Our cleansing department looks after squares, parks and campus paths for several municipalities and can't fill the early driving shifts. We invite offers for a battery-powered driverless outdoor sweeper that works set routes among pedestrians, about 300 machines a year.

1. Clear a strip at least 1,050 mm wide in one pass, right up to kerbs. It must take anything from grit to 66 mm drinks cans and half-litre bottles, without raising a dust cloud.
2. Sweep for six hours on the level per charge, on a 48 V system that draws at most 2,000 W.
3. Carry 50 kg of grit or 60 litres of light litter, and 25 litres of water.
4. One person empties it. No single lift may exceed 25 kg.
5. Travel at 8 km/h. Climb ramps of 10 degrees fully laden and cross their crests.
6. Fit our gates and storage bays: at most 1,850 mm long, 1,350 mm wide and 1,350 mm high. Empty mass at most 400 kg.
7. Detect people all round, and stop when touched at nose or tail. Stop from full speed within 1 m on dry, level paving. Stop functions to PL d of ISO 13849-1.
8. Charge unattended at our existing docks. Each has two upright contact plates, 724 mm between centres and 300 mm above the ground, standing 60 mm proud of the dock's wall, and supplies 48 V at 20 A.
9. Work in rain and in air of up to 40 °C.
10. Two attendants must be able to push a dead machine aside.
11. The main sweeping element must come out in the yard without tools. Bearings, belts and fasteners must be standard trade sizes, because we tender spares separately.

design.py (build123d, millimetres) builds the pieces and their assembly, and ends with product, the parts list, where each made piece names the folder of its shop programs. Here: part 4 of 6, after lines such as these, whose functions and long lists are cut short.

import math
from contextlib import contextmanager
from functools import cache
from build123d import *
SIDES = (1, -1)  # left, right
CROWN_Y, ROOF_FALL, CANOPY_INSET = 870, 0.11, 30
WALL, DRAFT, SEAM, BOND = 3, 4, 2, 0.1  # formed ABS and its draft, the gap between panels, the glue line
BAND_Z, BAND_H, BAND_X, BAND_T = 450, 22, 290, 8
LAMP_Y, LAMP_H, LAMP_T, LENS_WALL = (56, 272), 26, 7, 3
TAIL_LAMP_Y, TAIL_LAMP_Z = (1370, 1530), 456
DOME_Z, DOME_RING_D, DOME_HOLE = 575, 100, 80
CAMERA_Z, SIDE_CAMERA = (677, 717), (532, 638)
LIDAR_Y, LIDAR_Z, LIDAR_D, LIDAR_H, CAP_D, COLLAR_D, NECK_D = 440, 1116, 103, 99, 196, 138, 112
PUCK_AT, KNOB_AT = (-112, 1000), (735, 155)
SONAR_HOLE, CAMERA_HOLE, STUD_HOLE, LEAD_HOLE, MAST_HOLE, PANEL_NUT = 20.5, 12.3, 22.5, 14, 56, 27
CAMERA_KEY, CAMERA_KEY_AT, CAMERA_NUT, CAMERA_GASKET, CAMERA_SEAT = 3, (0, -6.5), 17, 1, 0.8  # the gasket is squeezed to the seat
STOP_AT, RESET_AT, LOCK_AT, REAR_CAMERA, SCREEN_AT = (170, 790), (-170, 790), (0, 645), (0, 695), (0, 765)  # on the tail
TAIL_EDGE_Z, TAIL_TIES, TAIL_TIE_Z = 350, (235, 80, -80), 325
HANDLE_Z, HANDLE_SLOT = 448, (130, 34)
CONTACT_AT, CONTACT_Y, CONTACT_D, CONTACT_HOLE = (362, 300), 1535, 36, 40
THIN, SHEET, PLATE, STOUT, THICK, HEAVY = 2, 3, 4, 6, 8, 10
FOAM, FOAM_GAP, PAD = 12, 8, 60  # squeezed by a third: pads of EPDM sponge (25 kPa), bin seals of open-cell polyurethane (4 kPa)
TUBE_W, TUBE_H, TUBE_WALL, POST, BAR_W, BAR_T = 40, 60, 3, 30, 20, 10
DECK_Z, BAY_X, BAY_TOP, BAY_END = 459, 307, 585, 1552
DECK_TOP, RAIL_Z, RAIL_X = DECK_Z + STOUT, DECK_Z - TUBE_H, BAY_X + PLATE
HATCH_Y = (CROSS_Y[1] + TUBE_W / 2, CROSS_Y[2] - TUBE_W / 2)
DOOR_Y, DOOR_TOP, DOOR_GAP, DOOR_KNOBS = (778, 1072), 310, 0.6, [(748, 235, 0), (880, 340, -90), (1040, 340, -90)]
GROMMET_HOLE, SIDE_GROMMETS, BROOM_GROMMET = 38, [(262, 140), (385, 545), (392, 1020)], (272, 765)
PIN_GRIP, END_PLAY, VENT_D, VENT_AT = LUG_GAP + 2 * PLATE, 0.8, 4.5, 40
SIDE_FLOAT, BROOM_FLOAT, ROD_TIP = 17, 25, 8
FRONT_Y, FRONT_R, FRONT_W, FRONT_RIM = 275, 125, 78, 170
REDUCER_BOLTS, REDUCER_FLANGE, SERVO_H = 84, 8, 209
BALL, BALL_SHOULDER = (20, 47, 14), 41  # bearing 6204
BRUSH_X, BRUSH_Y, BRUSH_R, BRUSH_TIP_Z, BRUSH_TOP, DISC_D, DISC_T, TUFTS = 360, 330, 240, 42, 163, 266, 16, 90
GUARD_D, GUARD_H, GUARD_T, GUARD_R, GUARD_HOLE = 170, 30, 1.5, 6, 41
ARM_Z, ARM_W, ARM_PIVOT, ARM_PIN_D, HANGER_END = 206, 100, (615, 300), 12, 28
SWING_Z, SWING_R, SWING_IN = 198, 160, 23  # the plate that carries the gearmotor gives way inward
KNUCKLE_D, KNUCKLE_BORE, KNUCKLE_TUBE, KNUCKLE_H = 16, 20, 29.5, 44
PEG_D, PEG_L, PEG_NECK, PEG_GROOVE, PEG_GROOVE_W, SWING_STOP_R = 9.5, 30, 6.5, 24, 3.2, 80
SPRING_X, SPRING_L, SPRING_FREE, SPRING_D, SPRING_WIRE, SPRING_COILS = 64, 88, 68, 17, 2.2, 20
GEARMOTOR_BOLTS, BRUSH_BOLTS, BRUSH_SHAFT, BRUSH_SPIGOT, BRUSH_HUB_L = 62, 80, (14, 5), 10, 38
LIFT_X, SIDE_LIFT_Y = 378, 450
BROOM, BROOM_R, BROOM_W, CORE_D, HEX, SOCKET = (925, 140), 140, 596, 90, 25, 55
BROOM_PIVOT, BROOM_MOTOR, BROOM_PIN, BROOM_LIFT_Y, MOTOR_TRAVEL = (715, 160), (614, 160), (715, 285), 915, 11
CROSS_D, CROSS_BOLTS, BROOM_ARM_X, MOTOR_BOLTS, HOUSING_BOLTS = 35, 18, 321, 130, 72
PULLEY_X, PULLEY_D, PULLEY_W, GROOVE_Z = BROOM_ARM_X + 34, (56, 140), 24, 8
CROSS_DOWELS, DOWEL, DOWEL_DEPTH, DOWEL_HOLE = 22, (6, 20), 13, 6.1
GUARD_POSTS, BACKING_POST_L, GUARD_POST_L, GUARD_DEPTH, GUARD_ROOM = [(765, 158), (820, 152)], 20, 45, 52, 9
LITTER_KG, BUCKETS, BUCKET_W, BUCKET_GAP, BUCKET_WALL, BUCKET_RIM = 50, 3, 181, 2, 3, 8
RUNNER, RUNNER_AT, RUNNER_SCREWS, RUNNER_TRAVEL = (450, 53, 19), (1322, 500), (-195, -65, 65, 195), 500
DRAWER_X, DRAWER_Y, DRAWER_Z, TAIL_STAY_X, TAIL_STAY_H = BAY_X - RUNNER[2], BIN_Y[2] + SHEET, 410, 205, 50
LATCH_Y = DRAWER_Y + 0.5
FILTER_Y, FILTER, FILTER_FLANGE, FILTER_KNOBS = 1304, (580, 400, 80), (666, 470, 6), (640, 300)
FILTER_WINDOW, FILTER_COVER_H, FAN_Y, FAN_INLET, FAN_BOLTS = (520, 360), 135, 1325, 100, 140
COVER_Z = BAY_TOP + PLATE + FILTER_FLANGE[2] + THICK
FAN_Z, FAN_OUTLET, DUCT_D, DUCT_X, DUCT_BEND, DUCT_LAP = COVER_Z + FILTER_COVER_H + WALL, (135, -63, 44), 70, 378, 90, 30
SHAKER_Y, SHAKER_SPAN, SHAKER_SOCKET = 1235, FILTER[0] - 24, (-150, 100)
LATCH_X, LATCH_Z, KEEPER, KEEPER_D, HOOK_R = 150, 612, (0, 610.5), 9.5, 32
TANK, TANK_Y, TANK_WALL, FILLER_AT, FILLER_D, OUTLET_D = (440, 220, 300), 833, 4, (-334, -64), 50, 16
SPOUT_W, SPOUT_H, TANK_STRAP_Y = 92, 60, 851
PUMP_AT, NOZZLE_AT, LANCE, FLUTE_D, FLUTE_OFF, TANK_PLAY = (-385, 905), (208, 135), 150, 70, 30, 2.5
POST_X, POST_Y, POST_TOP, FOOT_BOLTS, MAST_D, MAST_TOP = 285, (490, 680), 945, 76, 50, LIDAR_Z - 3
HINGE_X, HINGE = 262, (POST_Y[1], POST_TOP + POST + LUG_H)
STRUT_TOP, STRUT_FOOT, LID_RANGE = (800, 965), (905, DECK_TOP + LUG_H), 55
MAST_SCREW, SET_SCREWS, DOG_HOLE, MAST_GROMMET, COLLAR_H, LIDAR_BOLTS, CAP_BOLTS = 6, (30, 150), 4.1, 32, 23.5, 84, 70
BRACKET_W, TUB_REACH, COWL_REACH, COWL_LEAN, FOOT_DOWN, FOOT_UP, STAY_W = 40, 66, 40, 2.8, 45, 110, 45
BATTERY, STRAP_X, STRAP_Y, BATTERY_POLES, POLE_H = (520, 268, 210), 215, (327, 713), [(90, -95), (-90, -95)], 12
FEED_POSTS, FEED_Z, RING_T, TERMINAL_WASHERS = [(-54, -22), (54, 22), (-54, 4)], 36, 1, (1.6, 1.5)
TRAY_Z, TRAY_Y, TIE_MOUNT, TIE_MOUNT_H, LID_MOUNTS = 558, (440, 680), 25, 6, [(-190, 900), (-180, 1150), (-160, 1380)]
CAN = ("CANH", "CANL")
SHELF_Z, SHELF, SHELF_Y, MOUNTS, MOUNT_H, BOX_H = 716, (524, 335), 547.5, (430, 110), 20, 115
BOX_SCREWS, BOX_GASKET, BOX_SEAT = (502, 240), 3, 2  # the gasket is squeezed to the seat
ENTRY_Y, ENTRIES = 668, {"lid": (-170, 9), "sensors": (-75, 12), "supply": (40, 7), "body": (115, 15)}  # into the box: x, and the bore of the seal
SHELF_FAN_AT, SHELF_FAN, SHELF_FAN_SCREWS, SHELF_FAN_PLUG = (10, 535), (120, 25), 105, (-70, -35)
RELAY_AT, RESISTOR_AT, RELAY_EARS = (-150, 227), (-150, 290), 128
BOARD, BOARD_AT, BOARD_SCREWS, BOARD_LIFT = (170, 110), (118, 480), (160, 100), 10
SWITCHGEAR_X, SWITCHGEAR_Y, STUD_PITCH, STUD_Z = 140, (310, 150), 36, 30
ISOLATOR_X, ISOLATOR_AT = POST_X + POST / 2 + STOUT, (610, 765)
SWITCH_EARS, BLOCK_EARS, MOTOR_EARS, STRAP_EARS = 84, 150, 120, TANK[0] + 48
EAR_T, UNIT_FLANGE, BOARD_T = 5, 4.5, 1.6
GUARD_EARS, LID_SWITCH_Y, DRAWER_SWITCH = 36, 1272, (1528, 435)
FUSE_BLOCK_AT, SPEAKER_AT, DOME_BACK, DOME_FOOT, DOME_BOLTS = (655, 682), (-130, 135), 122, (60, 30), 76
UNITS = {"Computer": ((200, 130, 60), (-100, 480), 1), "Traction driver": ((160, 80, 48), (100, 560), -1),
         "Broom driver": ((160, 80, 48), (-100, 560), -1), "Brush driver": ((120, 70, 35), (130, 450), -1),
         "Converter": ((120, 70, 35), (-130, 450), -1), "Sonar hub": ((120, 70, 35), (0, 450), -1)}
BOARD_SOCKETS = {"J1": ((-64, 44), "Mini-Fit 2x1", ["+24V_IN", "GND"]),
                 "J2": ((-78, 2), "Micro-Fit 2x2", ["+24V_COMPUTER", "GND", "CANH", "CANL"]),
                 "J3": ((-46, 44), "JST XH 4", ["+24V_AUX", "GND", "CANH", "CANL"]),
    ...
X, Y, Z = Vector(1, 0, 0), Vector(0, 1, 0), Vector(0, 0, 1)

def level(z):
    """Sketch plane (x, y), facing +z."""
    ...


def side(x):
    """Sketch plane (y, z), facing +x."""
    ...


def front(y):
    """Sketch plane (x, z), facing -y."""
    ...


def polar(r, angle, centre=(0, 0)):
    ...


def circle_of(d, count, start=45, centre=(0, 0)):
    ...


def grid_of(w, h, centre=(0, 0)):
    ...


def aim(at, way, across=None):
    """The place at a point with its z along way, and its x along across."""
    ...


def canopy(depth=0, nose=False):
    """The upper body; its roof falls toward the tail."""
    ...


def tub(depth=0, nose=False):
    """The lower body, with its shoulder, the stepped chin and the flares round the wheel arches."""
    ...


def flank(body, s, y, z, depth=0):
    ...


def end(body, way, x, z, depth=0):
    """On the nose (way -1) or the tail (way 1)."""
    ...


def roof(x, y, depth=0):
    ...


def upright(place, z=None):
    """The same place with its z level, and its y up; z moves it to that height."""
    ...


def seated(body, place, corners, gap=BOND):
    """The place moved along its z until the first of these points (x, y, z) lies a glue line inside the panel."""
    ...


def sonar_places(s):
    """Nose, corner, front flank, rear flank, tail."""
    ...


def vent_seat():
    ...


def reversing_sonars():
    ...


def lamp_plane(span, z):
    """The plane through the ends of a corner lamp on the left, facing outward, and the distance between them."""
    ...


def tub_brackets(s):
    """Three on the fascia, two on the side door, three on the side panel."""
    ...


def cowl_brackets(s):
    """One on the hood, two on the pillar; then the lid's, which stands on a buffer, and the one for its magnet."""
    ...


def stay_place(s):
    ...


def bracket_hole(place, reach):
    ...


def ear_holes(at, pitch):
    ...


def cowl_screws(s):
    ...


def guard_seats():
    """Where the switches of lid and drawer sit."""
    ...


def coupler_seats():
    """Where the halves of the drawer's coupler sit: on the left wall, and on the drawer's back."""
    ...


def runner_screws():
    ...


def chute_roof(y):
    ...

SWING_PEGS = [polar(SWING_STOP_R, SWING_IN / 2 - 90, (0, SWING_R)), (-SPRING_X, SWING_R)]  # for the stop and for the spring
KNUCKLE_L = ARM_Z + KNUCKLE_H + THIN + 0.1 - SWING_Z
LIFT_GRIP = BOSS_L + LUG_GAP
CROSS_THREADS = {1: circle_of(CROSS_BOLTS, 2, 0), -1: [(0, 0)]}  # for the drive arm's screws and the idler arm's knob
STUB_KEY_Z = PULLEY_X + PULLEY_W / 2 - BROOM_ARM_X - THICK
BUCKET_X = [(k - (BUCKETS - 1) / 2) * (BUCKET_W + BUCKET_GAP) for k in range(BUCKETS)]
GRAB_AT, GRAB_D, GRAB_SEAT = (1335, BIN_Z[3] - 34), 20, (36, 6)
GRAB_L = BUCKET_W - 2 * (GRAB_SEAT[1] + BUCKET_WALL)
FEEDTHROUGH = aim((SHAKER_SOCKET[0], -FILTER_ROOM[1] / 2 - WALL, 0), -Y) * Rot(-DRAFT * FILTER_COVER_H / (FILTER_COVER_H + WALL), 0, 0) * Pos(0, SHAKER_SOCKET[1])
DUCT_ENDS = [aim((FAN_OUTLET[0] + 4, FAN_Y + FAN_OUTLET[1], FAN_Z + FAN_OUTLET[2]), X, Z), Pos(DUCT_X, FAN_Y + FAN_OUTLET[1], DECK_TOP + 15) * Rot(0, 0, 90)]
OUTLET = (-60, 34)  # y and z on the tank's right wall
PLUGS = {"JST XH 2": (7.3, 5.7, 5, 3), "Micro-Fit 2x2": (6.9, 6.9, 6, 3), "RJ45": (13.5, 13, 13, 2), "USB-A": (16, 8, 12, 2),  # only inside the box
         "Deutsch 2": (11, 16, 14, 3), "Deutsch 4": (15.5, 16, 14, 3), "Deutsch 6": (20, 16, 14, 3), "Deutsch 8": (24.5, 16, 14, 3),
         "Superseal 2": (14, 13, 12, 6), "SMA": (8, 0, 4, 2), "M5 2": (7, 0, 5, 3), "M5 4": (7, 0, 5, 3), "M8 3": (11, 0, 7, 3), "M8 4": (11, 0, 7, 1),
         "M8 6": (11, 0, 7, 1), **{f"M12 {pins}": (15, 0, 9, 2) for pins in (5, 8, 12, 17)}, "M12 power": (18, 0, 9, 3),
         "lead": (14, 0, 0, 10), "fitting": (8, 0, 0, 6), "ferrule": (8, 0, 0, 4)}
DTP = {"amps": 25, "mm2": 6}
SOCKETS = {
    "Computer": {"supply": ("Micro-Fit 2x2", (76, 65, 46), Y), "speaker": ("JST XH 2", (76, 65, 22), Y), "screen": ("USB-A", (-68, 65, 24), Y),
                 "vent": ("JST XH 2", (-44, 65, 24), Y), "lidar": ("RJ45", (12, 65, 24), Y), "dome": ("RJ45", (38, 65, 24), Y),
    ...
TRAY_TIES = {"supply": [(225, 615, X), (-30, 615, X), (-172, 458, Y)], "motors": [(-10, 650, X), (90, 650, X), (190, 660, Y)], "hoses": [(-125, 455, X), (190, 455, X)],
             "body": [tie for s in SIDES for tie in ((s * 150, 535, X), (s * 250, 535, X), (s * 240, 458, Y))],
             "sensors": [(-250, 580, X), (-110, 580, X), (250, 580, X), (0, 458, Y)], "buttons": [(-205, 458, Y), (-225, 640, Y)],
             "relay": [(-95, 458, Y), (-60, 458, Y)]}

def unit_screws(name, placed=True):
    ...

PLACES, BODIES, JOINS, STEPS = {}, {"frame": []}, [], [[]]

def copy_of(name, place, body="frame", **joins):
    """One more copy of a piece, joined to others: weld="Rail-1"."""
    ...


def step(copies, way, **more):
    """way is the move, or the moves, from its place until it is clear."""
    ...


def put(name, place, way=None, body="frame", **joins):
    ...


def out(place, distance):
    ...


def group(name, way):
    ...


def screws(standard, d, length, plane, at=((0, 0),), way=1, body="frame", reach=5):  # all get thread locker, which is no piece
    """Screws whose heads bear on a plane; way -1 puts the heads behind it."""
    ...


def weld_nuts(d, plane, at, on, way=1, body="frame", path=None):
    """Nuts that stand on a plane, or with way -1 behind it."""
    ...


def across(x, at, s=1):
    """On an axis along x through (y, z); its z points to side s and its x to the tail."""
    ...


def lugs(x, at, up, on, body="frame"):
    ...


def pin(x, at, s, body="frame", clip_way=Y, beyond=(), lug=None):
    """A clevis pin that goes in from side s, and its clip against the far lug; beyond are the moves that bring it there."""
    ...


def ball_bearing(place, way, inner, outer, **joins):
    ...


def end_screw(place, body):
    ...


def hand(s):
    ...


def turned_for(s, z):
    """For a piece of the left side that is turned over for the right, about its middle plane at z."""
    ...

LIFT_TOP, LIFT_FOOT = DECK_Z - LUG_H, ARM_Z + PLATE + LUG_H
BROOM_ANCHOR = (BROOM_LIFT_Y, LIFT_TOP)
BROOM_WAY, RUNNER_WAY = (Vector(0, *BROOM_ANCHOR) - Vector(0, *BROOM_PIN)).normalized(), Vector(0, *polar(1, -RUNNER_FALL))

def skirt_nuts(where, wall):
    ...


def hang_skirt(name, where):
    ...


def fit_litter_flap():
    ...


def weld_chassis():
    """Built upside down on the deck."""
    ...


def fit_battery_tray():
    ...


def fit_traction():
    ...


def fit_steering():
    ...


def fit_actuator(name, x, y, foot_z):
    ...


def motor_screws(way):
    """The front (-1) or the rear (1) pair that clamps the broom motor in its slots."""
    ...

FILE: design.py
def fit_broom():
    arms, face = "broom arms", BROOM_ARM_X + THICK
    for name, where in (("Front flap", "front"), ("Rear flap", "rear"), ("Side skirt", "left")):
        hang_skirt(name, where)
    for s in SIDES:
        put("Shaft bush", across(s * RAIL_X, BROOM_PIVOT, -s), X * s * 30)
    put("Cross shaft", across(0, BROOM_PIVOT), X * 700, arms)
    for s in SIDES:
        step([copy_of("Dowel", across(s * (face - DOWEL[1]), at, s), arms, press="Cross shaft-1") for at in circle_of(CROSS_DOWELS, 2, 90, BROOM_PIVOT)], X * s * 120)
    put("Roller", across(0, BROOM), -X * 800, "roller")
    with group("broom door", -X * 200):
        door = put("Broom door", Pos(-RAIL_X, 0, 0))
        for y, z, turn in DOOR_KNOBS:
            put("Door tab", Pos(-RAIL_X - SHEET, y, z) * Rot(turn, 0, 0), -X * 20, weld=door)
        skirt_nuts("right", door)
        hang_skirt("Side skirt", "right")
    step([copy_of("Knob", across(-RAIL_X - SHEET, knob[:2], -1)) for knob in DOOR_KNOBS], -X * 200)
    for s, arm, shaft in ((1, "Drive arm", "Drive stub"), (-1, "Idler arm", "Idler stub")):
        seat = across(s * face, BROOM, s)
        with group(arm.lower(), X * s * 120):
            plate = put(arm, Pos(s * (BROOM_ARM_X + THICK / 2) - THICK / 2, 0, 0), body=arms)
            if s > 0:
                put("Lift boss", across(BROOM_ARM_X, BROOM_PIN), X * 20, arms, weld=plate)
            with group(f"{hand(s)} broom bearing", X * s * 30):
                housing = put("Bearing housing", seat, body=arms)
                ball_bearing(seat, X * -s * 30, "roller", arms, press=housing)
            screws("ISO4762", 6, 16, seat * Pos(0, 0, THICK), circle_of(HOUSING_BOLTS, 4), body=arms)
            put(shaft, seat, X * -s * 70, "roller")
    screws("ISO4762", 8, 20, across(face, BROOM_PIVOT), CROSS_THREADS[1], body=arms)
    put("Arm knob", across(-face, BROOM_PIVOT, -1), -X * 40, arms)
    end_screw(across(-face - BALL[2], BROOM, -1), "roller")
    motor = across(BROOM_ARM_X, BROOM_MOTOR)
    step([copy_of("Broom motor", motor, arms), copy_of("Broom motor shaft", motor, "broom rotor")], [-X * 70, -Z * 200])
    motor_screws(-1)
    put("Spacer", across(face + BALL[2], BROOM), X * 50, "roller")
    backing = face + BACKING_POST_L + THIN
    step([copy_of("Backing post", across(face, at), arms) for at in GUARD_POSTS], X * 70)
    put("Belt backing", Pos(backing - THIN, 0, 0), X * 130, arms)
    put("Key", across(face + STUB_KEY_Z, BROOM) * Pos(BALL[0] / 2, 0, 0), Y * 20, "roller")
    for name, at, body in (("Motor pulley", BROOM_MOTOR, "broom rotor"), ("Roller pulley", BROOM, "roller")):
        put(name, across(PULLEY_X, at), X * 40, body)
        end_screw(across(PULLEY_X + PULLEY_W, at), body)
    # The belt is endless: it is slipped over both pulleys with the motor slid back in its slots, then tensioned
    step([copy_of("Belt", aim((PULLEY_X + GROOVE_Z, *BROOM_MOTOR), X, Vector(0, *BROOM) - Vector(0, *BROOM_MOTOR)), arms)], None, in_place="wound")
    motor_screws(1)
    step([copy_of("Guard post", across(backing, at), arms) for at in GUARD_POSTS], X * 70)
    put("Belt guard", Pos(backing + GUARD_POST_L, 0, 0), X * 120, arms)
    screws("ISO7380", 6, 10, side(backing + GUARD_POST_L + WALL), GUARD_POSTS, body=arms)
    eye = Vector(LIFT_X, *BROOM_PIN)
    step([copy_of("Broom actuator", aim((LIFT_X, *BROOM_ANCHOR), BROOM_WAY, X), "broom actuator"),
          copy_of("Broom rod", aim(eye - BROOM_WAY * BROOM_FLOAT, BROOM_WAY, X), "broom rod")], [-Z * 30, X * 150])
    pin(LIFT_X, BROOM_ANCHOR, 1)
    head = across(BROOM_ARM_X + LIFT_GRIP, BROOM_PIN, -1)
    put("Lift pin", head, X * 90, "broom pin")
    put("Pin clip", head * Pos(0, 0, LIFT_GRIP + END_PLAY + 0.05), -Y * 15, arms)


def spring_ends(s):
    """The pegs of a swing spring: on the swing plate, and on the arm."""
    at = Vector(s * (BRUSH_X - SPRING_X), BRUSH_Y + SWING_R, SWING_Z + STOUT + PEG_GROOVE)
    return at, at - Y * (SPRING_L + PEG_NECK)

def fit_side_arm(s):
    arm, swing, brush = (f"{hand(s)} {name}" for name in ("arm", "swing", "brush"))
    at = lambda z: Pos(s * BRUSH_X, BRUSH_Y, z)
    knuckle, top = lambda z: at(z) * Pos(0, SWING_R), at(SWING_Z + STOUT)
    for e in SIDES:
        put("Arm bush", across(s * BRUSH_X + e * (ARM_W / 2 - 2 * PLATE), ARM_PIVOT, -e), X * e * 25, press=f"Pivot tube-{SIDES.index(s) + 1}")
    fit_actuator(hand(s), s * LIFT_X, SIDE_LIFT_Y, LIFT_FOOT)
    with group(arm, -Z * 330):
        channel = put("Brush arm", at(ARM_Z), body=arm)
        tube = put("Knuckle tube", knuckle(ARM_Z), Z * 60, arm, weld=channel)
        put("Peg", aim(spring_ends(s)[1] + X * s * PEG_GROOVE, X * -s), X * -s * 20, arm, weld=channel)
        lugs(s * LIFT_X, (SIDE_LIFT_Y, LIFT_FOOT), 1, channel, arm)
        tie_mount(arm, channel, aim((s * (BRUSH_X - ARM_W / 2 + PLATE), 510, 266), X * s, Y), arm)
        for seat in (knuckle(ARM_Z), knuckle(ARM_Z + KNUCKLE_H) * Rot(180, 0, 0)):
            put("Knuckle bush", seat, out(seat, -25), arm, press=tube)
        with group(swing, -Z * 220):
            plate = put("Swing plate", top * turned_for(s, -STOUT / 2), body=swing)
            put("Knuckle pin", knuckle(SWING_Z), Z * 20, swing, weld=plate)
            for x, y in SWING_PEGS:
                put("Peg", top * Pos(s * x, y), Z * 20, swing, weld=plate)
            step([copy_of("Brush gearmotor", top, swing), copy_of("Brush shaft", top, brush)], Z * 120)
            put("Brush guard", at(SWING_Z) * Rot(180, 0, 0), -Z * 60, swing)
            screws("ISO4762", 6, 16, at(SWING_Z - GUARD_T), circle_of(GEARMOTOR_BOLTS, 4), -1, swing)
            put("Brush hub", at(BRUSH_TOP), -Z * 50, brush)
            end_screw(at(BRUSH_TOP - BRUSH_SPIGOT) * Rot(180, 0, 0), brush)
        end_screw(knuckle(SWING_Z + KNUCKLE_L), swing)
        put("Swing spring", aim(spring_ends(s)[0], -Y, X), (Z - X * s) * 20, arm)
    pivot = across(s * (BRUSH_X + ARM_W / 2), ARM_PIVOT, -s)
    put("Arm pin", pivot, X * s * 120, arm)
    put("Arm clip", pivot * Pos(0, 0, ARM_W + END_PLAY + 0.02), -Y * 22, arm)
    pin(s * LIFT_X, (SIDE_LIFT_Y, LIFT_FOOT), s, f"{hand(s)} pin", lug=arm)


def fit_dust_and_water():
    for s in SIDES:
        seat = aim((s * LATCH_X, LATCH_Y, LATCH_Z), Y)
        put("Bin latch", seat, Y * 20, f"{hand(s)} latch")
        put("Wave washer", seat * Pos(0, 0, SHEET), Y * 20)
        screws("ISO7380", 6, 16, seat * Pos(0, 0, SHEET + 0.5))
        put("Latch nut", seat * Pos(0, 0, -PLATE) * Rot(180, 0, 0), -Y * 20)
    put("Filter", Pos(0, FILTER_Y, BAY_TOP + PLATE), Z * 100)
    put("Filter frame", Pos(0, FILTER_Y, COVER_Z - THICK), Z * 100)
    bar = Pos(0, SHAKER_Y, BAY_TOP + PLATE + FILTER[2] + THICK)
    put("Shaker bar", bar * Pos(0, 0, -THICK), Z * 20)
    screws("ISO7380", 5, 16, bar, ear_holes((0, 0), SHAKER_SPAN))
    put("Shaker", bar, Z * 40)
    screws("ISO7380", 5, 12, bar * Pos(0, 0, EAR_T), ear_holes((0, 0), MOTOR_EARS))
    with group("filter cover", Z * 160):
        cover, fan = Pos(0, FILTER_Y, COVER_Z), Pos(0, FAN_Y, FAN_Z)
        put("Filter cover", cover)
        through_wall("Feedthrough", cover * FEEDTHROUGH, WALL + 0.15)
        step([copy_of("Fan", fan), copy_of("Impeller", fan, "impeller")], Z * 30)
        put("Fan plate", cover * Pos(0, 0, FILTER_COVER_H - SHEET), -Z * 160)
        screws("ISO7380", 5, 16, fan * Pos(0, 0, -WALL - SHEET), circle_of(FAN_BOLTS, 4), -1)
        with group("exhaust", X * 60):
            hose = put("Exhaust hose", Pos(), press=["Fan-1", "Exhaust stub-1"])
            for place in DUCT_ENDS:
                put("Hose clip", place, out(place, -30), clamp=hose)
    step([copy_of("Filter knob", cover * Pos(*at, WALL)) for at in grid_of(*FILTER_KNOBS)], Z * 40)
    with group("tank", Z * 320):
        base = Pos(0, TANK_Y, DECK_TOP)
        tank = put("Tank", base, rests="Deck-1")  # between stops, and pressed down by the strap's foam pads
        put("Filler cap", base * Pos(*FILLER_AT, TANK[2]), Z * 20, snap=tank)
        put("Tank outlet", base * across(-TANK[0] / 2, OUTLET, -1), -X * 20, snap=tank)
    with group("tank strap", Z * 320):
        base = Pos(0, TANK_STRAP_Y, DECK_TOP)
        strap = put("Tank strap", base)
        step([copy_of("Foam pad", base * Pos(s * (TANK[0] / 2 - 50), 0, TANK[2] + FOAM_GAP - FOAM), glue=strap) for s in SIDES], -Z * 320)
    screws("ISO7380", 6, 10, base * Pos(0, 0, SHEET), ear_holes((0, 0), STRAP_EARS))
    put("Pump", Pos(*PUMP_AT, DECK_TOP) * Rot(0, 0, -90), Z * 40)
    screws("ISO7380", 5, 10, level(DECK_TOP + EAR_T), circle_of(MOTOR_EARS, 2, 90, PUMP_AT))
    for s in SIDES:
        put("Nozzle", Pos(s * NOZZLE_AT[0], NOZZLE_AT[1], DECK_Z), -Z * 30)
        put("Nozzle nut", Pos(s * NOZZLE_AT[0], NOZZLE_AT[1], DECK_TOP), Z * 30)


def fit_bin():
    fixed, moving = coupler_seats()
    for name, seat in (*(("Guard switch", seat) for seat in guard_seats()), ("Drawer socket", fixed)):
        put(name, seat, out(seat, 20))
        screws("ISO7380", 4, 8, seat * Pos(0, 0, PLATE), ear_holes((0, 0), GUARD_EARS))
    with group("drawer", RUNNER_WAY * 560):
        drawer = put("Drawer", Pos(), body="drawer")
        feet = [put("Tail carrier", Pos(), Y * 20, "drawer", weld=drawer)]
        feet += [put("Tail stay", turned_for(s, DRAWER_Z + TAIL_STAY_H / 2), Y * 20, "drawer", weld=drawer) for s in SIDES]
        put("Drawer plug", moving, Y * 80, "drawer")
        screws("ISO7380", 4, 8, moving * Pos(0, 0, EAR_T), ear_holes((0, 0), GUARD_EARS), body="drawer")
        with group("tail panel", Y * 60):
            panel = put("Tail panel", Pos(), body="drawer", glue=feet)
            put("Tail edge", Pos(), Y * 30, "drawer", glue=panel)
            for place in reversing_sonars():
                snap("Sonar", place, panel, "drawer")
            for k, x in enumerate(TAIL_TIES, 1):
                skin_mount(f"tail panel {k}", panel, tub, end(tub, 1, x, TAIL_TIE_Z), X, "drawer")
        put("Handle", upright(end(tub, 1, 0, HANDLE_Z)), Y * 40, "drawer", glue=panel)
        put("Guard magnet", aim((-DRAWER_X, *DRAWER_SWITCH), -X, Z), -X * 40, "drawer", glue=drawer)
        for s in SIDES:
            seat = aim((s * BAY_X, *RUNNER_AT), X * -s, RUNNER_WAY)
            step([copy_of("Runner channel", seat), copy_of("Runner middle", seat, f"{hand(s)} runner"), copy_of("Runner bar", seat, "drawer")], X * s * 40)
            screws("ISO7380", 5, 8, side(s * (DRAWER_X - SHEET)), runner_screws(), -s, "drawer")
        put("Bin", Pos(), Z * 520, "bin")
        for k, x in enumerate(BUCKET_X, 1):
            body = f"bucket {k}"
            with group(body, Z * 520):
                put("Bucket", Pos(x, 0, 0), body=body)
                put("Grab bar", across(x, GRAB_AT), Z * 60, body)
                for s in SIDES:
                    seat = across(x + s * (GRAB_L / 2 + BUCKET_WALL), GRAB_AT, s)
                    put("End washer", seat, out(seat, 10), body)
                    screws("ISO7380", 6, 16, seat * Pos(0, 0, THIN), body=body)
    for s in SIDES:
        screws("ISO7380", 5, 8, side(s * RAIL_X), runner_screws(), s)


def fit_power():
    pack = Pos(0, sum(HATCH_Y) / 2, DECK_TOP)
    put("Battery", pack, Z * 260)
    for s in SIDES:
        put("Battery strap", Pos(s * STRAP_X, 0, DECK_TOP), Z * 30)
        screws("ISO4762", 6, 16, level(DECK_TOP + THICK), [(s * STRAP_X, y) for y in STRAP_Y])
    for name, at in (("Main fuse", (SWITCHGEAR_X, SWITCHGEAR_Y[0])), ("Contactor", (SWITCHGEAR_X, SWITCHGEAR_Y[1])), ("Speaker", SPEAKER_AT)):
        put(name, Pos(*at, DECK_TOP), Z * 40)
        screws("ISO7380", 5, 10, level(DECK_TOP + EAR_T), ear_holes(at, SWITCH_EARS))
    for name, at in (("Safety relay", RELAY_AT), ("Brake resistor", RESISTOR_AT)):
        put(name, Pos(*at, DECK_TOP), Z * 40)
        screws("ISO7380", 5, 10, level(DECK_TOP + EAR_T), ear_holes(at, RELAY_EARS))


def terminals():
    """Each power post: its unit, its top, and the way in which each of its ring terminals leaves."""
    front_post, rear_post = ((0, s * STUD_PITCH / 2, STUD_Z) for s in (-1, 1))
    poles, feeds = [(*at, POLE_H) for at in BATTERY_POLES], [(*at, FEED_Z) for at in FEED_POSTS]
    posts = {"plus": ("Battery", poles[0], -Y), "minus": ("Battery", poles[1], -Y),
             "fuse in": ("Main fuse", rear_post, Y), "fuse out": ("Main fuse", front_post, X),
             "isolator in": ("Isolator", front_post, -Y), "isolator out": ("Isolator", rear_post, -Y, Y),
             "contactor in": ("Contactor", front_post, -X), "contactor out": ("Contactor", rear_post, Y),
             "switched": ("Fuse block", feeds[0], -Y), "steady": ("Fuse block", feeds[1], Z), "minus bus": ("Fuse block", feeds[2], -Y)}
    return {name: (unit, PLACES[unit][0] * Pos(*at), ways) for name, (unit, at, *ways) in posts.items()}


def fit_terminals():
    for name, at, pitch in (("Fuse block", FUSE_BLOCK_AT, BLOCK_EARS), ("Isolator", ISOLATOR_AT, SWITCH_EARS)):
        put(name, across(ISOLATOR_X, at), X * 60)
        screws("ISO7380", 5, 10, side(ISOLATOR_X + EAR_T), ear_holes(at, pitch))
    for unit, top, ways in terminals().values():
        put("Terminal screw", top * Pos(0, 0, len(ways) * RING_T), out(top, 16))
        put(("Terminal boot", "Twin boot")[len(ways) - 1], aim(top.position, out(top, 1), ways[0]), out(top, 12), press=f"{unit}-1")


def fit_upper_frame():
    middle, tie_z = sum(POST_Y) / 2, SHELF_Z - MOUNT_H
    with group("upper frame", Z * 400):
        bars, posts = [], {}
        for y in POST_Y:
            with group(f"hoop at {y}", Y * 40 if bars else None):
                bars.append(put("Top bar", aim((-POST_X - POST / 2, y, POST_TOP + POST / 2), X, -Y)))
                for s in SIDES:
                    posts[s, y] = put("Post", Pos(s * POST_X, y, DECK_TOP + THICK), -Z * 30, weld=bars[-1])
                    put("Post foot", Pos(s * POST_X, y, DECK_TOP), -Z * 30, weld=posts[s, y])
            if y == POST_Y[0]:
                ties = [put("Shelf tie", Pos(0, middle, tie_z - THICK) * Rot(0, 0, 90 - 90 * s), Y * 30, weld=posts[s, y]) for s in SIDES]
        JOINS.extend([tie, posts[s, POST_Y[1]], "weld"] for s, tie in zip(SIDES, ties))
        put("Cable tray", Pos(0, 0, TRAY_Z), -Y * 300, weld=posts.values())
        put("Isolator plate", Pos(ISOLATOR_X - STOUT, 0, 0), X * 30, weld=[posts[1, y] for y in POST_Y])
        plate = put("Mast plate", Pos(0, LIDAR_Y, POST_TOP + POST), Z * 30, weld=bars[0])
        put("Mast", Pos(0, LIDAR_Y, POST_TOP + POST + STOUT), Z * 30, weld=plate)
        for s in SIDES:
            lugs(s * HINGE_X, HINGE, 1, bars[1])
        put("Shelf fan", Pos(*SHELF_FAN_AT, TRAY_Z), -Z * 120)
        screws("ISO7380", 4, 8, level(TRAY_Z + THIN), grid_of(SHELF_FAN_SCREWS, SHELF_FAN_SCREWS, SHELF_FAN_AT))
    for s in SIDES:
        step([copy_of("Cap screw M6x16", Pos(*p, DECK_TOP + THICK)) for y in POST_Y for p in circle_of(FOOT_BOLTS, 2, 90, (s * POST_X, y))], [Z * 30, X * s * 200])
    put("Mast grommet", Pos(0, LIDAR_Y, POST_TOP + POST), [-Z * 20, -Y * 450])
    fit_terminals()
    step([copy_of("Rubber mount", Pos(*at, tie_z)) for at in grid_of(*MOUNTS, (0, middle))], Z * 20)
    top = SHELF_Z + STOUT
    with group("electronics", [Z * 60, -Y * 500]):
        shelf = put("Shelf", Pos(0, 0, SHELF_Z))
        put("Box gasket", Pos(0, SHELF_Y, top), Z * 20, glue=shelf)
        for name, (_, at, way) in UNITS.items():
            z = top if way > 0 else SHELF_Z
            put(name, aim((*at, z), Z * way), Z * way * 30)
            screws("ISO7380", 4, 10, level(z + UNIT_FLANGE * way), unit_screws(name), way)
        step([copy_of("Board post", Pos(*at, top)) for at in grid_of(*BOARD_SCREWS, BOARD_AT)], Z * 20)
        put("Body board", Pos(*BOARD_AT, top + BOARD_LIFT), Z * 70)
        screws("ISO4762", 3, 6, level(top + BOARD_LIFT + BOARD_T), grid_of(*BOARD_SCREWS, BOARD_AT))
    screws("ISO4762", 6, 12, level(top), grid_of(*MOUNTS, (0, middle)))


def close_box():
    """The slit seals go round the looms once their plugs have passed the shelf."""
    top = SHELF_Z + STOUT
    for x, bore in ENTRIES.values():
        put(f"Cable seal {bore}", Pos(x, ENTRY_Y, SHELF_Z), [Z * 120, -Y * 500])
    put("Box cover", Pos(0, SHELF_Y, top + BOX_SEAT), [Z * 90, -Y * 500])
    screws("ISO7380", 4, 10, level(top + BOX_SEAT + WALL), grid_of(*BOX_SCREWS, (0, SHELF_Y)))


def snap(name, place, panel, body="frame"):
    put(name, place, out(place, 35), body, snap=panel)


def nutted(name, skin, place, body="frame"):
    put(name, place, out(place, 60), body)
    panel_nut(skin, place, body)


def through_wall(name, place, t):
    put(name, place, out(place, 120))
    put("Panel nut", place * Pos(0, 0, -t) * Rot(180, 0, 0), out(place, -30))


def panel_nut(skin, place, body, name="Panel nut", size=PANEL_NUT):
    seat = seated(skin, place, circle_of(size / math.cos(math.pi / 6), 6, 0), gap=0)
    put(name, seat * Rot(180, 0, 0), out(place, -45), body)


def fit_camera(name, place, body="frame"):
    put("Camera gasket", place, out(place, 10), body)
    put(name, place * Pos(0, 0, CAMERA_SEAT), out(place, 35), body)
    panel_nut(canopy, place, body, "Camera nut", CAMERA_NUT)


def lamp(name, s, z, span, panel):
    place = Pos() if s > 0 else Pos(0, 0, 2 * z) * Rot(0, 180, 0)
    normal = lamp_plane(span, z)[0].z_dir
    for piece in ("strip", "lens"):
        put(f"{name} {piece}", place, Vector(s * normal.X, normal.Y, 0) * 30, glue=panel)


def bracket_screws(places):
    screws("ISO7380", 6, 10, level(DECK_TOP + SHEET), [bracket_hole(p, TUB_REACH) for p in places])


def fit_lower_panels():
    for s in SIDES:
        put("Skirt stay", stay_place(s), X * s * 100)
        screws("ISO7380", 6, 16, level(DECK_TOP + THICK), [bracket_hole(stay_place(s), TUB_REACH)])
        with group(f"{hand(s)} side panel", X * s * 220):
            panel = put(f"{hand(s).title()} side panel", Pos())
            for place in tub_brackets(s)[5:]:
                put("Panel bracket", place, out(place, -40), glue=panel)
            for place in sonar_places(s)[3:]:
                snap("Sonar", place, panel)
            lamp("Tail", s, TAIL_LAMP_Z, TAIL_LAMP_Y, panel)
        bracket_screws(tub_brackets(s)[5:])
        through_wall("Charging contact", aim((s * CONTACT_AT[0], CONTACT_Y, CONTACT_AT[1]), Y), THICK)
    with group("fascia", -Y * 600):
        panel = put("Fascia", Pos())
        put("Safety edge", Pos(), -Y * 30, glue=panel)
        for s in SIDES:
            for place in tub_brackets(s)[:3]:
                put("Panel bracket", place, out(place, -40), glue=panel)
            for place in sonar_places(s)[:3]:
                snap("Sonar", place, panel)
            lamp("Lamp", s, BAND_Z, LAMP_Y, panel)
    bracket_screws([p for s in SIDES for p in tub_brackets(s)[:3]])


def fit_side_door(s):
    with group(f"{hand(s)} side door", X * s * 220):
        door = put(f"{hand(s).title()} side door", Pos())
        for place in tub_brackets(s)[3:5]:
            put("Panel bracket", place, out(place, -40), glue=door)
    for knob in (*(Pos(*bracket_hole(p, TUB_REACH), DECK_TOP + SHEET) for p in tub_brackets(s)[3:5]), upright(flank(tub, s, *KNOB_AT)) * Pos(0, 0, 0.15)):
        put("Knob", knob, out(knob, 20))


def fit_cowl():
    """Hood and pillars are bonded into one, which is screwed on from under the deck."""
    with group("cowl", Z * 660):
        hood = put("Hood", Pos())
        for s in SIDES:
            pillar = put(f"{hand(s).title()} pillar", Pos(), X * s * 40)
            put(f"{hand(s).title()} seam strap", Pos(), -Z * 40, glue=[hood, pillar])
            step([copy_of(f"{hand(s).title()} seam bead", Pos(), glue=[hood, pillar])], None, in_place="poured")
            for k, (place, panel) in enumerate(zip(cowl_brackets(s), (hood, pillar, pillar)), 1):
                with group(f"{hand(s)} cowl bracket {k}", out(place, -40)):
                    weld_nuts(6, level(DECK_TOP + SHEET), [bracket_hole(place, COWL_REACH)], put("Cowl bracket", place, glue=panel))
            fit_camera("Side camera", flank(canopy, s, *SIDE_CAMERA))
        for name, z in zip(("Vision camera", "Camera"), CAMERA_Z):
            fit_camera(name, end(canopy, -1, 0, z))
        put("Cowl waist seal", Pos(), -Z * 80, glue=[hood, "Left pillar-1", "Right pillar-1"])
        put("Dome ring", aim((0, CANOPY_INSET - 0.3, DOME_Z), -Y), -Y * 30, glue=hood)
        put("Dome sensor", aim((0, DOME_BACK, DOME_Z), -Y), Y * 80)
        with group("dome bracket", Y * 30):
            weld_nuts(6, level(DECK_TOP + SHEET), [cowl_screws(s)[-1] for s in SIDES], put("Dome bracket", Pos(0, DOME_BACK, DECK_TOP)))
        screws("ISO7380", 4, 8, front(DOME_BACK + SHEET), circle_of(DOME_BOLTS, 4, 45, (0, DOME_Z)), -1)
    for s in SIDES:
        for at in cowl_screws(s):
            over_arm = [-Y * 140, X * -s * 200, -Z * 400] if at[1] > BRUSH_Y else []
            put("Button screw M6x16", aim((*at, DECK_Z), -Z), [-Z * 82, *over_arm])
    at = lambda z: Pos(0, LIDAR_Y, LIDAR_Z + z)
    with group("lidar", Z * 80):
        collar = put("Lidar collar", at(0))
        step([copy_of("Lidar base", at(0)), copy_of("Lidar head", at(0))], Z * 30)
        screws("ISO4762", 4, 16, at(-HEAVY), circle_of(LIDAR_BOLTS, 3, 90), -1)
        put("Lidar cap", at(LIDAR_H), Z * 20)
        screws("ISO7380", 4, 8, at(LIDAR_H + SHEET), circle_of(CAP_BOLTS, 3, 90))
        put("Collar gasket", at(-COLLAR_H - FOAM), -Z * 20, glue=collar)
    for angle in SET_SCREWS:
        place = aim((*polar(MAST_D / 2 + 27, angle, (0, LIDAR_Y)), MAST_TOP - MAST_SCREW), polar(1, angle))
        put("Set screw", place, out(place, 40))


STRUT_WAY = (Vector(0, *STRUT_TOP) - Vector(0, *STRUT_FOOT)).normalized()


def fit_lid():
    for s in SIDES:
        step([copy_of("Strut rod", aim((s * HINGE_X, *STRUT_FOOT), STRUT_WAY), f"{hand(s)} strut rod"),
              copy_of("Strut", aim((s * HINGE_X, *STRUT_TOP), STRUT_WAY), f"{hand(s)} strut")], Z * 60)
        pin(s * HINGE_X, STRUT_FOOT, s)
        put("Buffer", Pos(*bracket_hole(cowl_brackets(s)[3], COWL_REACH), DECK_TOP), Z * 20)
    with group("lid", [(Y * 22 + Z * 1), Z * 560]):
        lid = put("Lid", Pos(), body="lid")
        for s in SIDES:
            for name in ("hinge block", "strut fork"):
                put(f"{hand(s).title()} {name}", Pos(), -Z * 60, "lid", glue=lid)
            put("Cowl bracket", cowl_brackets(s)[3], X * -s * 40, "lid", glue=lid)
        holder = put("Cowl bracket", cowl_brackets(-1)[4], X * 40, "lid", glue=lid)
        put("Guard magnet", guard_seats()[0] * Pos(0, 0, MOUNT_H) * Rot(180, 0, 0), -Z * 20, "lid", glue=holder)
        put("Lid seal", Pos(), -Z * 30, "lid", glue=lid)
        put("Lid gutter", Pos(), [-Z * 30, -Y * 80], "lid", glue=lid)
        put("Lid waist seal", Pos(), -Z * 80, "lid", glue=lid)
        fit_lid_mounts(lid)
        fit_camera("Camera", end(canopy, 1, *REAR_CAMERA), "lid")
        vent = put("Vent fan", vent_seat(), out(vent_seat(), 50), "lid")
        step([copy_of("Vent bead", Pos(), "lid", glue=[lid, vent])], None, in_place="poured")
        for name, place in (("Satellite antenna", roof(0, CROWN_Y)), ("Radio antenna", roof(*PUCK_AT)),
                            ("Stop button", end(canopy, 1, *STOP_AT)), ("Reset button", end(canopy, 1, *RESET_AT)), ("Screen", end(canopy, 1, *SCREEN_AT))):
            nutted(name, canopy, place, "lid")
        lock = end(canopy, 1, *LOCK_AT)
        step([copy_of("Lock", lock, "lid"), copy_of("Lock barrel", lock, "lock")], out(lock, 40))
        panel_nut(canopy, lock, "lid")
        put("Lock cam", lock, out(lock, -20), "lock")
        screws("ISO7380", 4, 8, lock * Pos(0, 0, -28), way=-1, body="lock")
    for s in SIDES:
        pin(s * HINGE_X, HINGE, -s, clip_way=-Y)
        pin(s * HINGE_X, STRUT_TOP, -s, "lid", -Z, [-Z * 60, -Y * 900])


def fit_brush(s):
    body, place = f"{hand(s)} brush", Pos(s * BRUSH_X, BRUSH_Y, BRUSH_TOP)
    step([copy_of("Brush disc", place, body), copy_of("Brush bristles", place, body)], -Z * 40)
    screws("ISO4762", 6, 25, place * Pos(0, 0, -DISC_T), circle_of(BRUSH_BOLTS, 3, 60), -1, body)


def lay_out():
    weld_chassis()
    fit_battery_tray()
    fit_traction()
    fit_steering()
    for s in SIDES:
        fit_side_arm(s)
    fit_tie_mounts()
    fit_broom()
    fit_litter_flap()
    fit_bin()
    fit_power()
    fit_upper_frame()
    fit_dust_and_water()
    fit_lower_panels()
    for s in SIDES:
        fit_side_door(s)
    fit_lid()
    close_box()
    fit_cowl()
    for s in SIDES:
        fit_brush(s)


def copies(name, piece):
    return [place * piece for place in PLACES[name]]


# ======== Wiring
# 48 V, 42 A at most: battery > 63 A fuse > isolator > contactor > fuse block; the converter's fuse is fed ahead of the contactor.
#   25 A traction driver > motor and encoder of the transaxle (Traction lead); its chopper > brake resistor (Drive supply)
#   25 A broom driver > motor and Hall sensors (Broom lead)
#   10 A brush driver > both gearmotors and the fan (Body harness)
#   10 A steering servo, whose driver and encoder are built in (Drive supply)
#   10 A converter
# 24 V, 15 A: converter > body board > 12 A fuse. Sweeping takes 6 A; lifts, flap and shaker run for seconds.
#   three lift actuators with their potentiometers and the flap motor, each on a bridge with a current limit (Body harness)
#   behind a 5 A fuse: computer > cameras, speaker (Sensor harness), screen, antennas, vent fan (Lid harness)
#   each behind a 1.5 A fuse of its own: pump; shaker; both lidars (Sensor harness); lamps, shelf fan and sonar hub > twelve sonars (Body and Tail harness)
#   behind a 2 A fuse: safety relay > contactor coil (Contactor lead), brake coil and the drivers' torque-off inputs (Body harness)
# Stop button, lid switch and drawer switch have two pulsed channels each, and both safety edges an end resistor, each in a cable of its own: the relay sees a break or a bridge.
# On any of them the relay itself cuts the brake's coil, both torque-off channels of the three drivers, the contactor, and the rail of lifts and flap.
#   The relay stays off until the reset button is pressed and let go, and the contactor's mirror contact shows it open.
#   While that button is held, a pressed edge is passed over for five seconds, so that the sweeper can be backed off. The edges are the last resort: lidars and sonars slow it to 1 km/h first.
#   RUN and BRAKE_OFF are the controller's requests, which the relay grants only while all is safe.
# CAN: computer, body board, sonar hub, brush, traction and broom drivers, battery, steering servo.
SIDE_TRUNKS = [105, 145, 195, 215, 235, 280, 155, 215, 160, 180, 215]
SIDE_BRANCHES = [170, 140, 100, 62, 200, 78, 165, 150, 120, 105, 240, 260]
FREE_LENGTHS = {
    "Plus lead": [99], "Isolator leads": [178, 165, 325, 185, 212], "Steady feed": [130], "Feeds": [170, 315, 125, 390, 150, 165],
    "Drive supply": [51, 265, 74, 75, 90, 100, 115, 265, 160, 200, 220, 290, 245, 205, 175],
    "Board supply": [90, 175, 145, 335, 105, 110, 175, 160, 135], "Computer lead": [200], "Contactor lead": [170, 225],
    "CAN 1": [110], "CAN 2": [145], "CAN 3": [130], "CAN 4": [340], "CAN 5": [140],
    "Traction lead": [335, 385, 155, 125, 210, 225], "Broom lead": [103, 405, 175, 140, 185, 190],
    "Suction hose": [180], "Spray hoses": [145, 145, 295, 162, 290, 325, 255, 255, 255], "Shaker lead": [345], "Tail harness": [110, 160, 165, 105, 130, 75],
    "Body harness": [93, 310, 395, 250, 165, 295, *SIDE_TRUNKS * 2, 130, 110, 105, 155, 275, 135, 160, 300, 220, 545, 185, 165, 250,
                     145, 155, 240, 125, 365, 200, 150, 145, 245, 130, 185, 185, *SIDE_BRANCHES * 2],
    "Sensor harness": [64, 305, 215, 200, 245, 275, 63, 63, 70, 70, 75, 75, 100, 375, 200, 200, 255, 180, 195, 290, 310, 150, 160, 235, 250, 245],
    "Lid harness": [64, 220, 143, 370, 260, 245, 200, 70, 70, 80, 59, 85, 285, 170, 210, 320, 130, 235, 230, 255, 285, 210, 215]}
MOUNT_SEATS = {}


def tie_mount(name, on, place, body="frame"):
    """The bundle runs along the place's x."""
    MOUNT_SEATS[name] = put("Tie mount", place, out(place, 12), body, glue=on), place


def skin_mount(name, panel, skin, place, along, body):
    """On the inside of a panel."""
    seat = seated(skin, aim(place.position, out(place, 1), along), grid_of(TIE_MOUNT, TIE_MOUNT), gap=0)
    tie_mount(name, panel, seat * Rot(180, 0, 0), body)


def fit_tie_mounts():
    on_deck = lambda name, x, y, along=Y: tie_mount(name, "Deck-1", aim((x, y, DECK_TOP), Z, along))
    for k, s in enumerate(SIDES, 1):
        h = hand(s)
        for name, x, y in (("nose", 255, 300), ("spray", 305, 285), ("waist", 335, 730), ("tank", 335, 880)):
            on_deck(f"{h} {name}", s * x, y)
        for name, y in (("arch", 1150), ("tail", 1320)):
            tie_mount(f"{h} {name}", "Deck-1", aim((s * 395, y, DECK_Z), -Z, Y))
        tie_mount(f"{h} hanger", f"Hanger-{k}", aim((s * (RAIL_X + 1.5 * TUBE_W), ARM_PIVOT[0] - TUBE_H / 2, 375), -Y, Z))
    on_deck("minus", 0, 358, X)
    on_deck("feeds", 325, 395)
    on_deck("traction", 378, 870)
    on_deck("hoses", -368, 720)
    on_deck("hose bend", -335, 440)
    on_deck("contactor", 0, 192, X)
    tie_mount("brake tie", "Left side plate-1", aim((RAIL_X, 1062, 165), X, Y - Z))
    tie_mount("flap rail", "Rail-2", aim((-RAIL_X - TUBE_W / 2, 610, RAIL_Z), -Z, Y))
    tie_mount("flap wall", "Right side plate-1", aim((-BAY_X, 718, 290), X, Z))
    tie_mount("axle", "Left side plate-1", aim((RAIL_X, 1062, 290), X, Z))
    tie_mount("lift", "Left side plate-1", aim((RAIL_X, 1005, 345), X, Z))
    tie_mount("broom", "Left side plate-1", aim((BAY_X, 745, 345), -X, Z))
    tie_mount("chute", "Shroud-1", aim((-200, 1020, chute_roof(1020)), Z - Y, X) * Pos(0, 0, SHEET))
    tie_mount("servo", "Steering drive-1", aim((0, FRONT_Y, RAIL_Z + SERVO_H), Z, Y))


def fit_lid_mounts(lid):
    for k, at in enumerate(LID_MOUNTS, 1):
        skin_mount(f"roof {k}", lid, canopy, roof(*at), Y, "lid")
    skin_mount("lid tail", lid, canopy, end(canopy, 1, -95, 850), Z, "lid")
    skin_mount("lid cross", lid, canopy, roof(20, 1440), X, "lid")


def plugged(piece, name="", k=1, **more):
    """The end at a socket, gland or fitting of a bought unit."""
    kind, at, way = SOCKETS[piece][name]
    mouth = Plane(PLACES[piece][k - 1] * aim(at, way))
    return {"on": f"{piece}-{k}", "by": kind, "at": mouth.origin + mouth.z_dir * PLUGS[kind][-1], "out": mouth.z_dir, "row": mouth.x_dir, **more}


def on_board(ref):
    return {"board": "Body board-1", "ref": ref}


def ringed(name, k=0):
    """The lowest ring terminal on a post, or the one above it."""
    unit, top, ways = terminals()[name]
    return {"on": f"{unit}-1", "by": "ring M6", "at": top.position + out(top, k * RING_T), "out": ways[k], "row": out(top, 1), "mm2": 16, "amps": 80}


def mounted(name, d):
    """A tie round a bundle of diameter d on a mount."""
    copy, place = MOUNT_SEATS[name]
    return {"tie": copy, "at": (place * Pos(0, 0, TIE_MOUNT_H + d / 2 + 0.2)).position, "along": Plane(place).x_dir}


def on_tray(lane, k, d):
    """A tie round a bundle of diameter d and a bridge of the tray."""
    x, y, along = TRAY_TIES[lane][k]
    return {"tie": "Cable tray-1", "at": (x, y, TRAY_Z + THIN + d / 2 + 0.2), "along": along}


def entry(name):
    """The seal that grips a loom where it leaves the box."""
    x, bore = ENTRIES[name]
    return {"by": f"Cable seal {bore}-1", "after": f"Cable seal {bore}-1", "at": (x, ENTRY_Y, SHELF_Z + STOUT / 2), "along": Z}


def breakout(at, along):
    return {"at": at, "along": along}


def mirror_runs(s, runs):
    """Runs of the left side for side s; a name that starts with > takes the side's name."""
    return [[(s * v[0], *v[1:]) if isinstance(v, tuple) else v.replace(">", hand(s) + " ") for v in run] for run in runs]


def pair(nets, a, b, size, amps, pins=(1, 1), colours=("red", "black")):
    return [[net, f"{a}.{pins[0] + k}", f"{b}.{pins[1] + k}", f"{size} {colour}", amps] for k, (net, colour) in enumerate(zip(nets, colours))]


def cable(kind, a, b, nets=(), amps=0, first=1, far=1, **more):
    """first and far are the pins of its first core at a and at b."""
    colours = ("brown", "blue", "black", "grey", "white", "green", "yellow", "red")
    cores = [[net, str(first + k), str(far + k), colour, amps] for k, (net, colour) in enumerate(zip(nets, colours))]
    return {"kind": kind, "from": a, "to": b, **({"cores": cores} if cores else {"amps": amps} if amps else {}), **more}


def harness(name, after, ends, holds, runs, wires=(), cables=(), trunks=(), cover="braid"):
    """Each run goes from an end or hold, past its points, to the next; trunks are covered. FREE_LENGTHS has their lengths in turn."""
    spans = [[run[0], length, *run[1:]] for run, length in zip([*trunks, *runs], FREE_LENGTHS[name], strict=True)]
    spans[:len(trunks)] = [{"via": span, "cover": cover} for span in spans[:len(trunks)]]
    return {"name": name, "after": after, "ends": ends, "holds": holds, "runs": spans, "wires": list(wires), "cables": list(cables)}


def battery_leads():
    rings = lambda *names: {name: ringed(name) for name in names}
    lead = lambda net, a, b, colour, amps: [net, f"{a}.1", f"{b}.1", f"16 mm2 flex {colour}", amps]
    after = "Isolator-1"
    return [harness("Plus lead", after, rings("plus", "fuse in"), {}, [["plus", "fuse in"]], [lead("+48V_BATTERY", "plus", "fuse in", "red", 42)]),
            harness("Isolator leads", after, rings("fuse out", "isolator in", "isolator out", "contactor in"),
                    {"fork": breakout((215, 345, 590), Y + Z), "tie": {"tie": "Post-1", "at": (POST_X, POST_Y[0] - POST / 2 - 7.2, 670), "along": Z}},
                    [["fuse out", "fork"], ["contactor in", (80, 165, 510), (150, 250, 535), "fork"], ["tie", (318, 483, 738), "isolator in"], ["tie", (312, 478, 765), "isolator out"]],
                    [lead("+48V_FUSED", "fuse out", "isolator in", "red", 42), lead("+48V", "isolator out", "contactor in", "red", 38)], trunks=[["fork", (265, 435, 618), "tie"]]),
            harness("Steady feed", after, {"isolator": ringed("isolator out", 1), **rings("steady")}, {}, [["isolator", "steady"]], [lead("+48V", "isolator", "steady", "red", 5)]),
            harness("Feeds", after, rings("contactor out", "switched", "minus", "minus bus"),
                    {"a": mounted("minus", 7.4), "b": mounted("feeds", 14), "post": {"tie": "Post-1", "at": (POST_X + POST / 2 + 7.2, POST_Y[0], 590), "along": Z}},
                    [["contactor out", (230, 265, 495), (305, 330, 497), "b"], ["minus", "a"], ["a", (120, 365, 515), (275, 340, 515), "b"], ["post", "switched"], ["post", "minus bus"]],
                    [lead("+48V_SWITCHED", "contactor out", "switched", "red", 38), lead("GND", "minus", "minus bus", "black", 42)], trunks=[["b", "post"]])]

def supply_harnesses(after):
    branches = (("traction", "Traction driver", "6 mm2 flex", 20), ("broom", "Broom driver", "6 mm2 flex", 20),
                ("brush", "Brush driver", "AWG16", 6.5), ("converter", "Converter", "AWG16", 5))
    ends = {"chopper": plugged("Traction driver", "chopper", keyed="numbered sleeve"), "resistor": plugged("Brake resistor")}
    for name, unit, _, amps in branches:
        kind = {"keyed": "numbered sleeve", **(DTP if amps > 13 else {})}
        ends |= {f"{name} fuse": plugged("Fuse block", name, **kind), name: plugged(unit, "supply", **kind)}
    ends |= {"steering fuse": plugged("Fuse block", "steering", keyed="numbered sleeve"), "servo": plugged("Steering drive", "supply")}
    holds = {"fan-out": breakout((275, 618, 572), X), **{name: on_tray("supply", k, d) for k, (name, d) in enumerate((("a", 17), ("b", 14), ("c", 9)))}}
    runs = [[f"{name} fuse", "fan-out"] for name in SOCKETS["Fuse block"]]
    runs += [["b", (-130, 560, 600), (-155, 490, 612), "converter"], ["b", (-105, 570, 600), "broom"], ["a", (115, 575, 600), "traction"], ["a", (175, 570, 600), (150, 495, 612), "brush"],
             ["b", (-150, 595, 592), (-172, 520, 590), "c"], ["c", (-170, 320, 585), "servo"], ["b", (70, 590, 595), "chopper"], ["c", (-160, 390, 525), "resistor"]]
    wires = [w for name, _, size, amps in branches for w in pair((f"+48V_{name.upper()}", "GND"), f"{name} fuse", name, size, amps)]
    board = {"converter": plugged("Converter", "out", keyed="numbered sleeve"), "hub": plugged("Sonar hub", "bus in", keyed="numbered sleeve"),
             "relay": plugged("Safety relay", "board"), **{ref: on_board(ref) for ref in ("J1", "J3", "J6")}}
    x = ENTRIES["supply"][0]
    return [harness("Drive supply", after, ends, holds, runs, wires + pair(("CHOPPER_PLUS", "CHOPPER_MINUS"), "chopper", "resistor", "AWG16 silicone", 2),
                    [cable("2x1 cable", "steering fuse", "servo", ("+48V_STEERING", "GND"), 5)], [["fan-out", "a"], ["a", "b"]]),
            harness("Board supply", after, board, {"over": breakout((x + 10, ENTRY_Y - 60, 775), Y), "seal": entry("supply"), "under": breakout((0, 540, 650), Y),
                                                   "tie": on_tray("relay", 1, 4.5)},
                    [["J1", "over"], ["J3", "over"], ["J6", (125, 545, 795), "over"], ["under", (-60, 495, 625), "converter"], ["under", (0, 470, 620), "hub"]],
                    pair(("+24V_IN", "GND"), "J1", "converter", "AWG16", 8) + pair(("+24V_AUX", "GND"), "J3", "hub", "AWG22", 0.1)
                    + pair(CAN, "J3", "hub", "AWG22", 0.1, (3, 3), ("yellow", "green")) + pair(BOARD_SOCKETS["J6"][2][:2], "J6", "relay", "AWG22", 1.2)
                    + pair(BOARD_SOCKETS["J6"][2][2:], "J6", "relay", "AWG22", 0.01, (3, 3), ("orange", "white", "grey")),
                    trunks=[["over", "seal"], ["seal", (15, ENTRY_Y - 45, 660), "under"], ["under", (-30, 495, 590), "tie"], ["tie", (-90, 390, 595), (-170, 285, 615), "relay"]],
                    cover="shrink"),
            harness("Computer lead", after, {"J2": on_board("J2"), "computer": plugged("Computer", "supply")}, {}, [],
                    pair(("+24V_COMPUTER", "GND"), "J2", "computer", "AWG18", 2.5) + pair(CAN, "J2", "computer", "AWG22", 0.1, (3, 3), ("yellow", "green")),
                    trunks=[["J2", (28, 520, 790), (5, 590, 780), "computer"]], cover="twisted")]


def can_links(after):
    links = [("Sonar hub", "Brush driver", [(62, 432, 618)]), ("Brush driver", "Traction driver", [(170, 485, 608)]), ("Traction driver", "Broom driver", [(0, 562, 606)]),
             ("Broom driver", "Battery", [(-185, 490, 612), (-130, 415, 605), (-50, 405, 570)]), ("Battery", "Steering drive", [(0, 390, 570)])]
    return [harness(f"CAN {k}", after, {"a": plugged(a, "bus out", keyed="either way round"), "b": plugged(b, "bus in", keyed="either way round")}, {}, [],
                    pair(CAN, "a", "b", "AWG22", 0.1, colours=("yellow", "green")), trunks=[["a", *points, "b"]], cover="twisted") for k, (a, b, points) in enumerate(links, 1)]


def motor_leads(after):
    def lead(name, driver, motor, holds, trunks, last, signals, grade):
        ends = {"phases": plugged(driver, "phases", keyed="numbered sleeve", **DTP), "feedback": plugged(driver, "feedback"), "windings": plugged(motor, "windings"), "sensors": plugged(motor, "sensors")}
        return harness(name, after, ends, holds, [["phases", "a"], ["feedback", "a"], ["c", *last, "windings"], ["c", *last, "sensors"]], trunks=trunks, cover="spiral",
                       cables=[cable(f"3x4 {grade}", "phases", "windings", "UVW", 17), cable(f"{len(signals)}x0.25 screened {grade}", "feedback", "sensors", signals, 0.4)])

    hall = ["+5V", "0V", "HALL_A", "HALL_B", "HALL_C"]
    return [lead("Traction lead", "Traction driver", "Transaxle", {"a": on_tray("motors", 2, 17), "b": mounted("traction", 17), "c": mounted("axle", 17)},
                 [["a", (250, 745, 560), (350, 790, 510), "b"], ["b", (385, 975, 510), (*SIDE_GROMMETS[2], DECK_Z), (375, 1040, 390), "c"]], [(320, 1112, 185)],
                 hall + ["TEMPERATURE", "ENCODER_A", "ENCODER_B"], "cable"),
            lead("Broom lead", "Broom driver", "Broom motor", {"a": on_tray("motors", 0, 16), "b": on_tray("motors", 1, 16), "c": mounted("broom", 16)},
                 [["a", "b"], ["b", (190, 705, 560), (255, 745, 525), (*BROOM_GROMMET, DECK_Z), "c"]], [], hall, "robot cable")]


def channels(name):
    """Out and back, for each of a switch's two contacts."""
    return [f"{name}_{channel}_{way}" for channel in "AB" for way in ("OUT", "BACK")]


def echo(tag, n):
    return f"ECHO_{tag}{n}", f"RETURN_{tag}{n}"


TAIL_EDGE = ("TAIL_EDGE_OUT", "TAIL_EDGE_BACK")
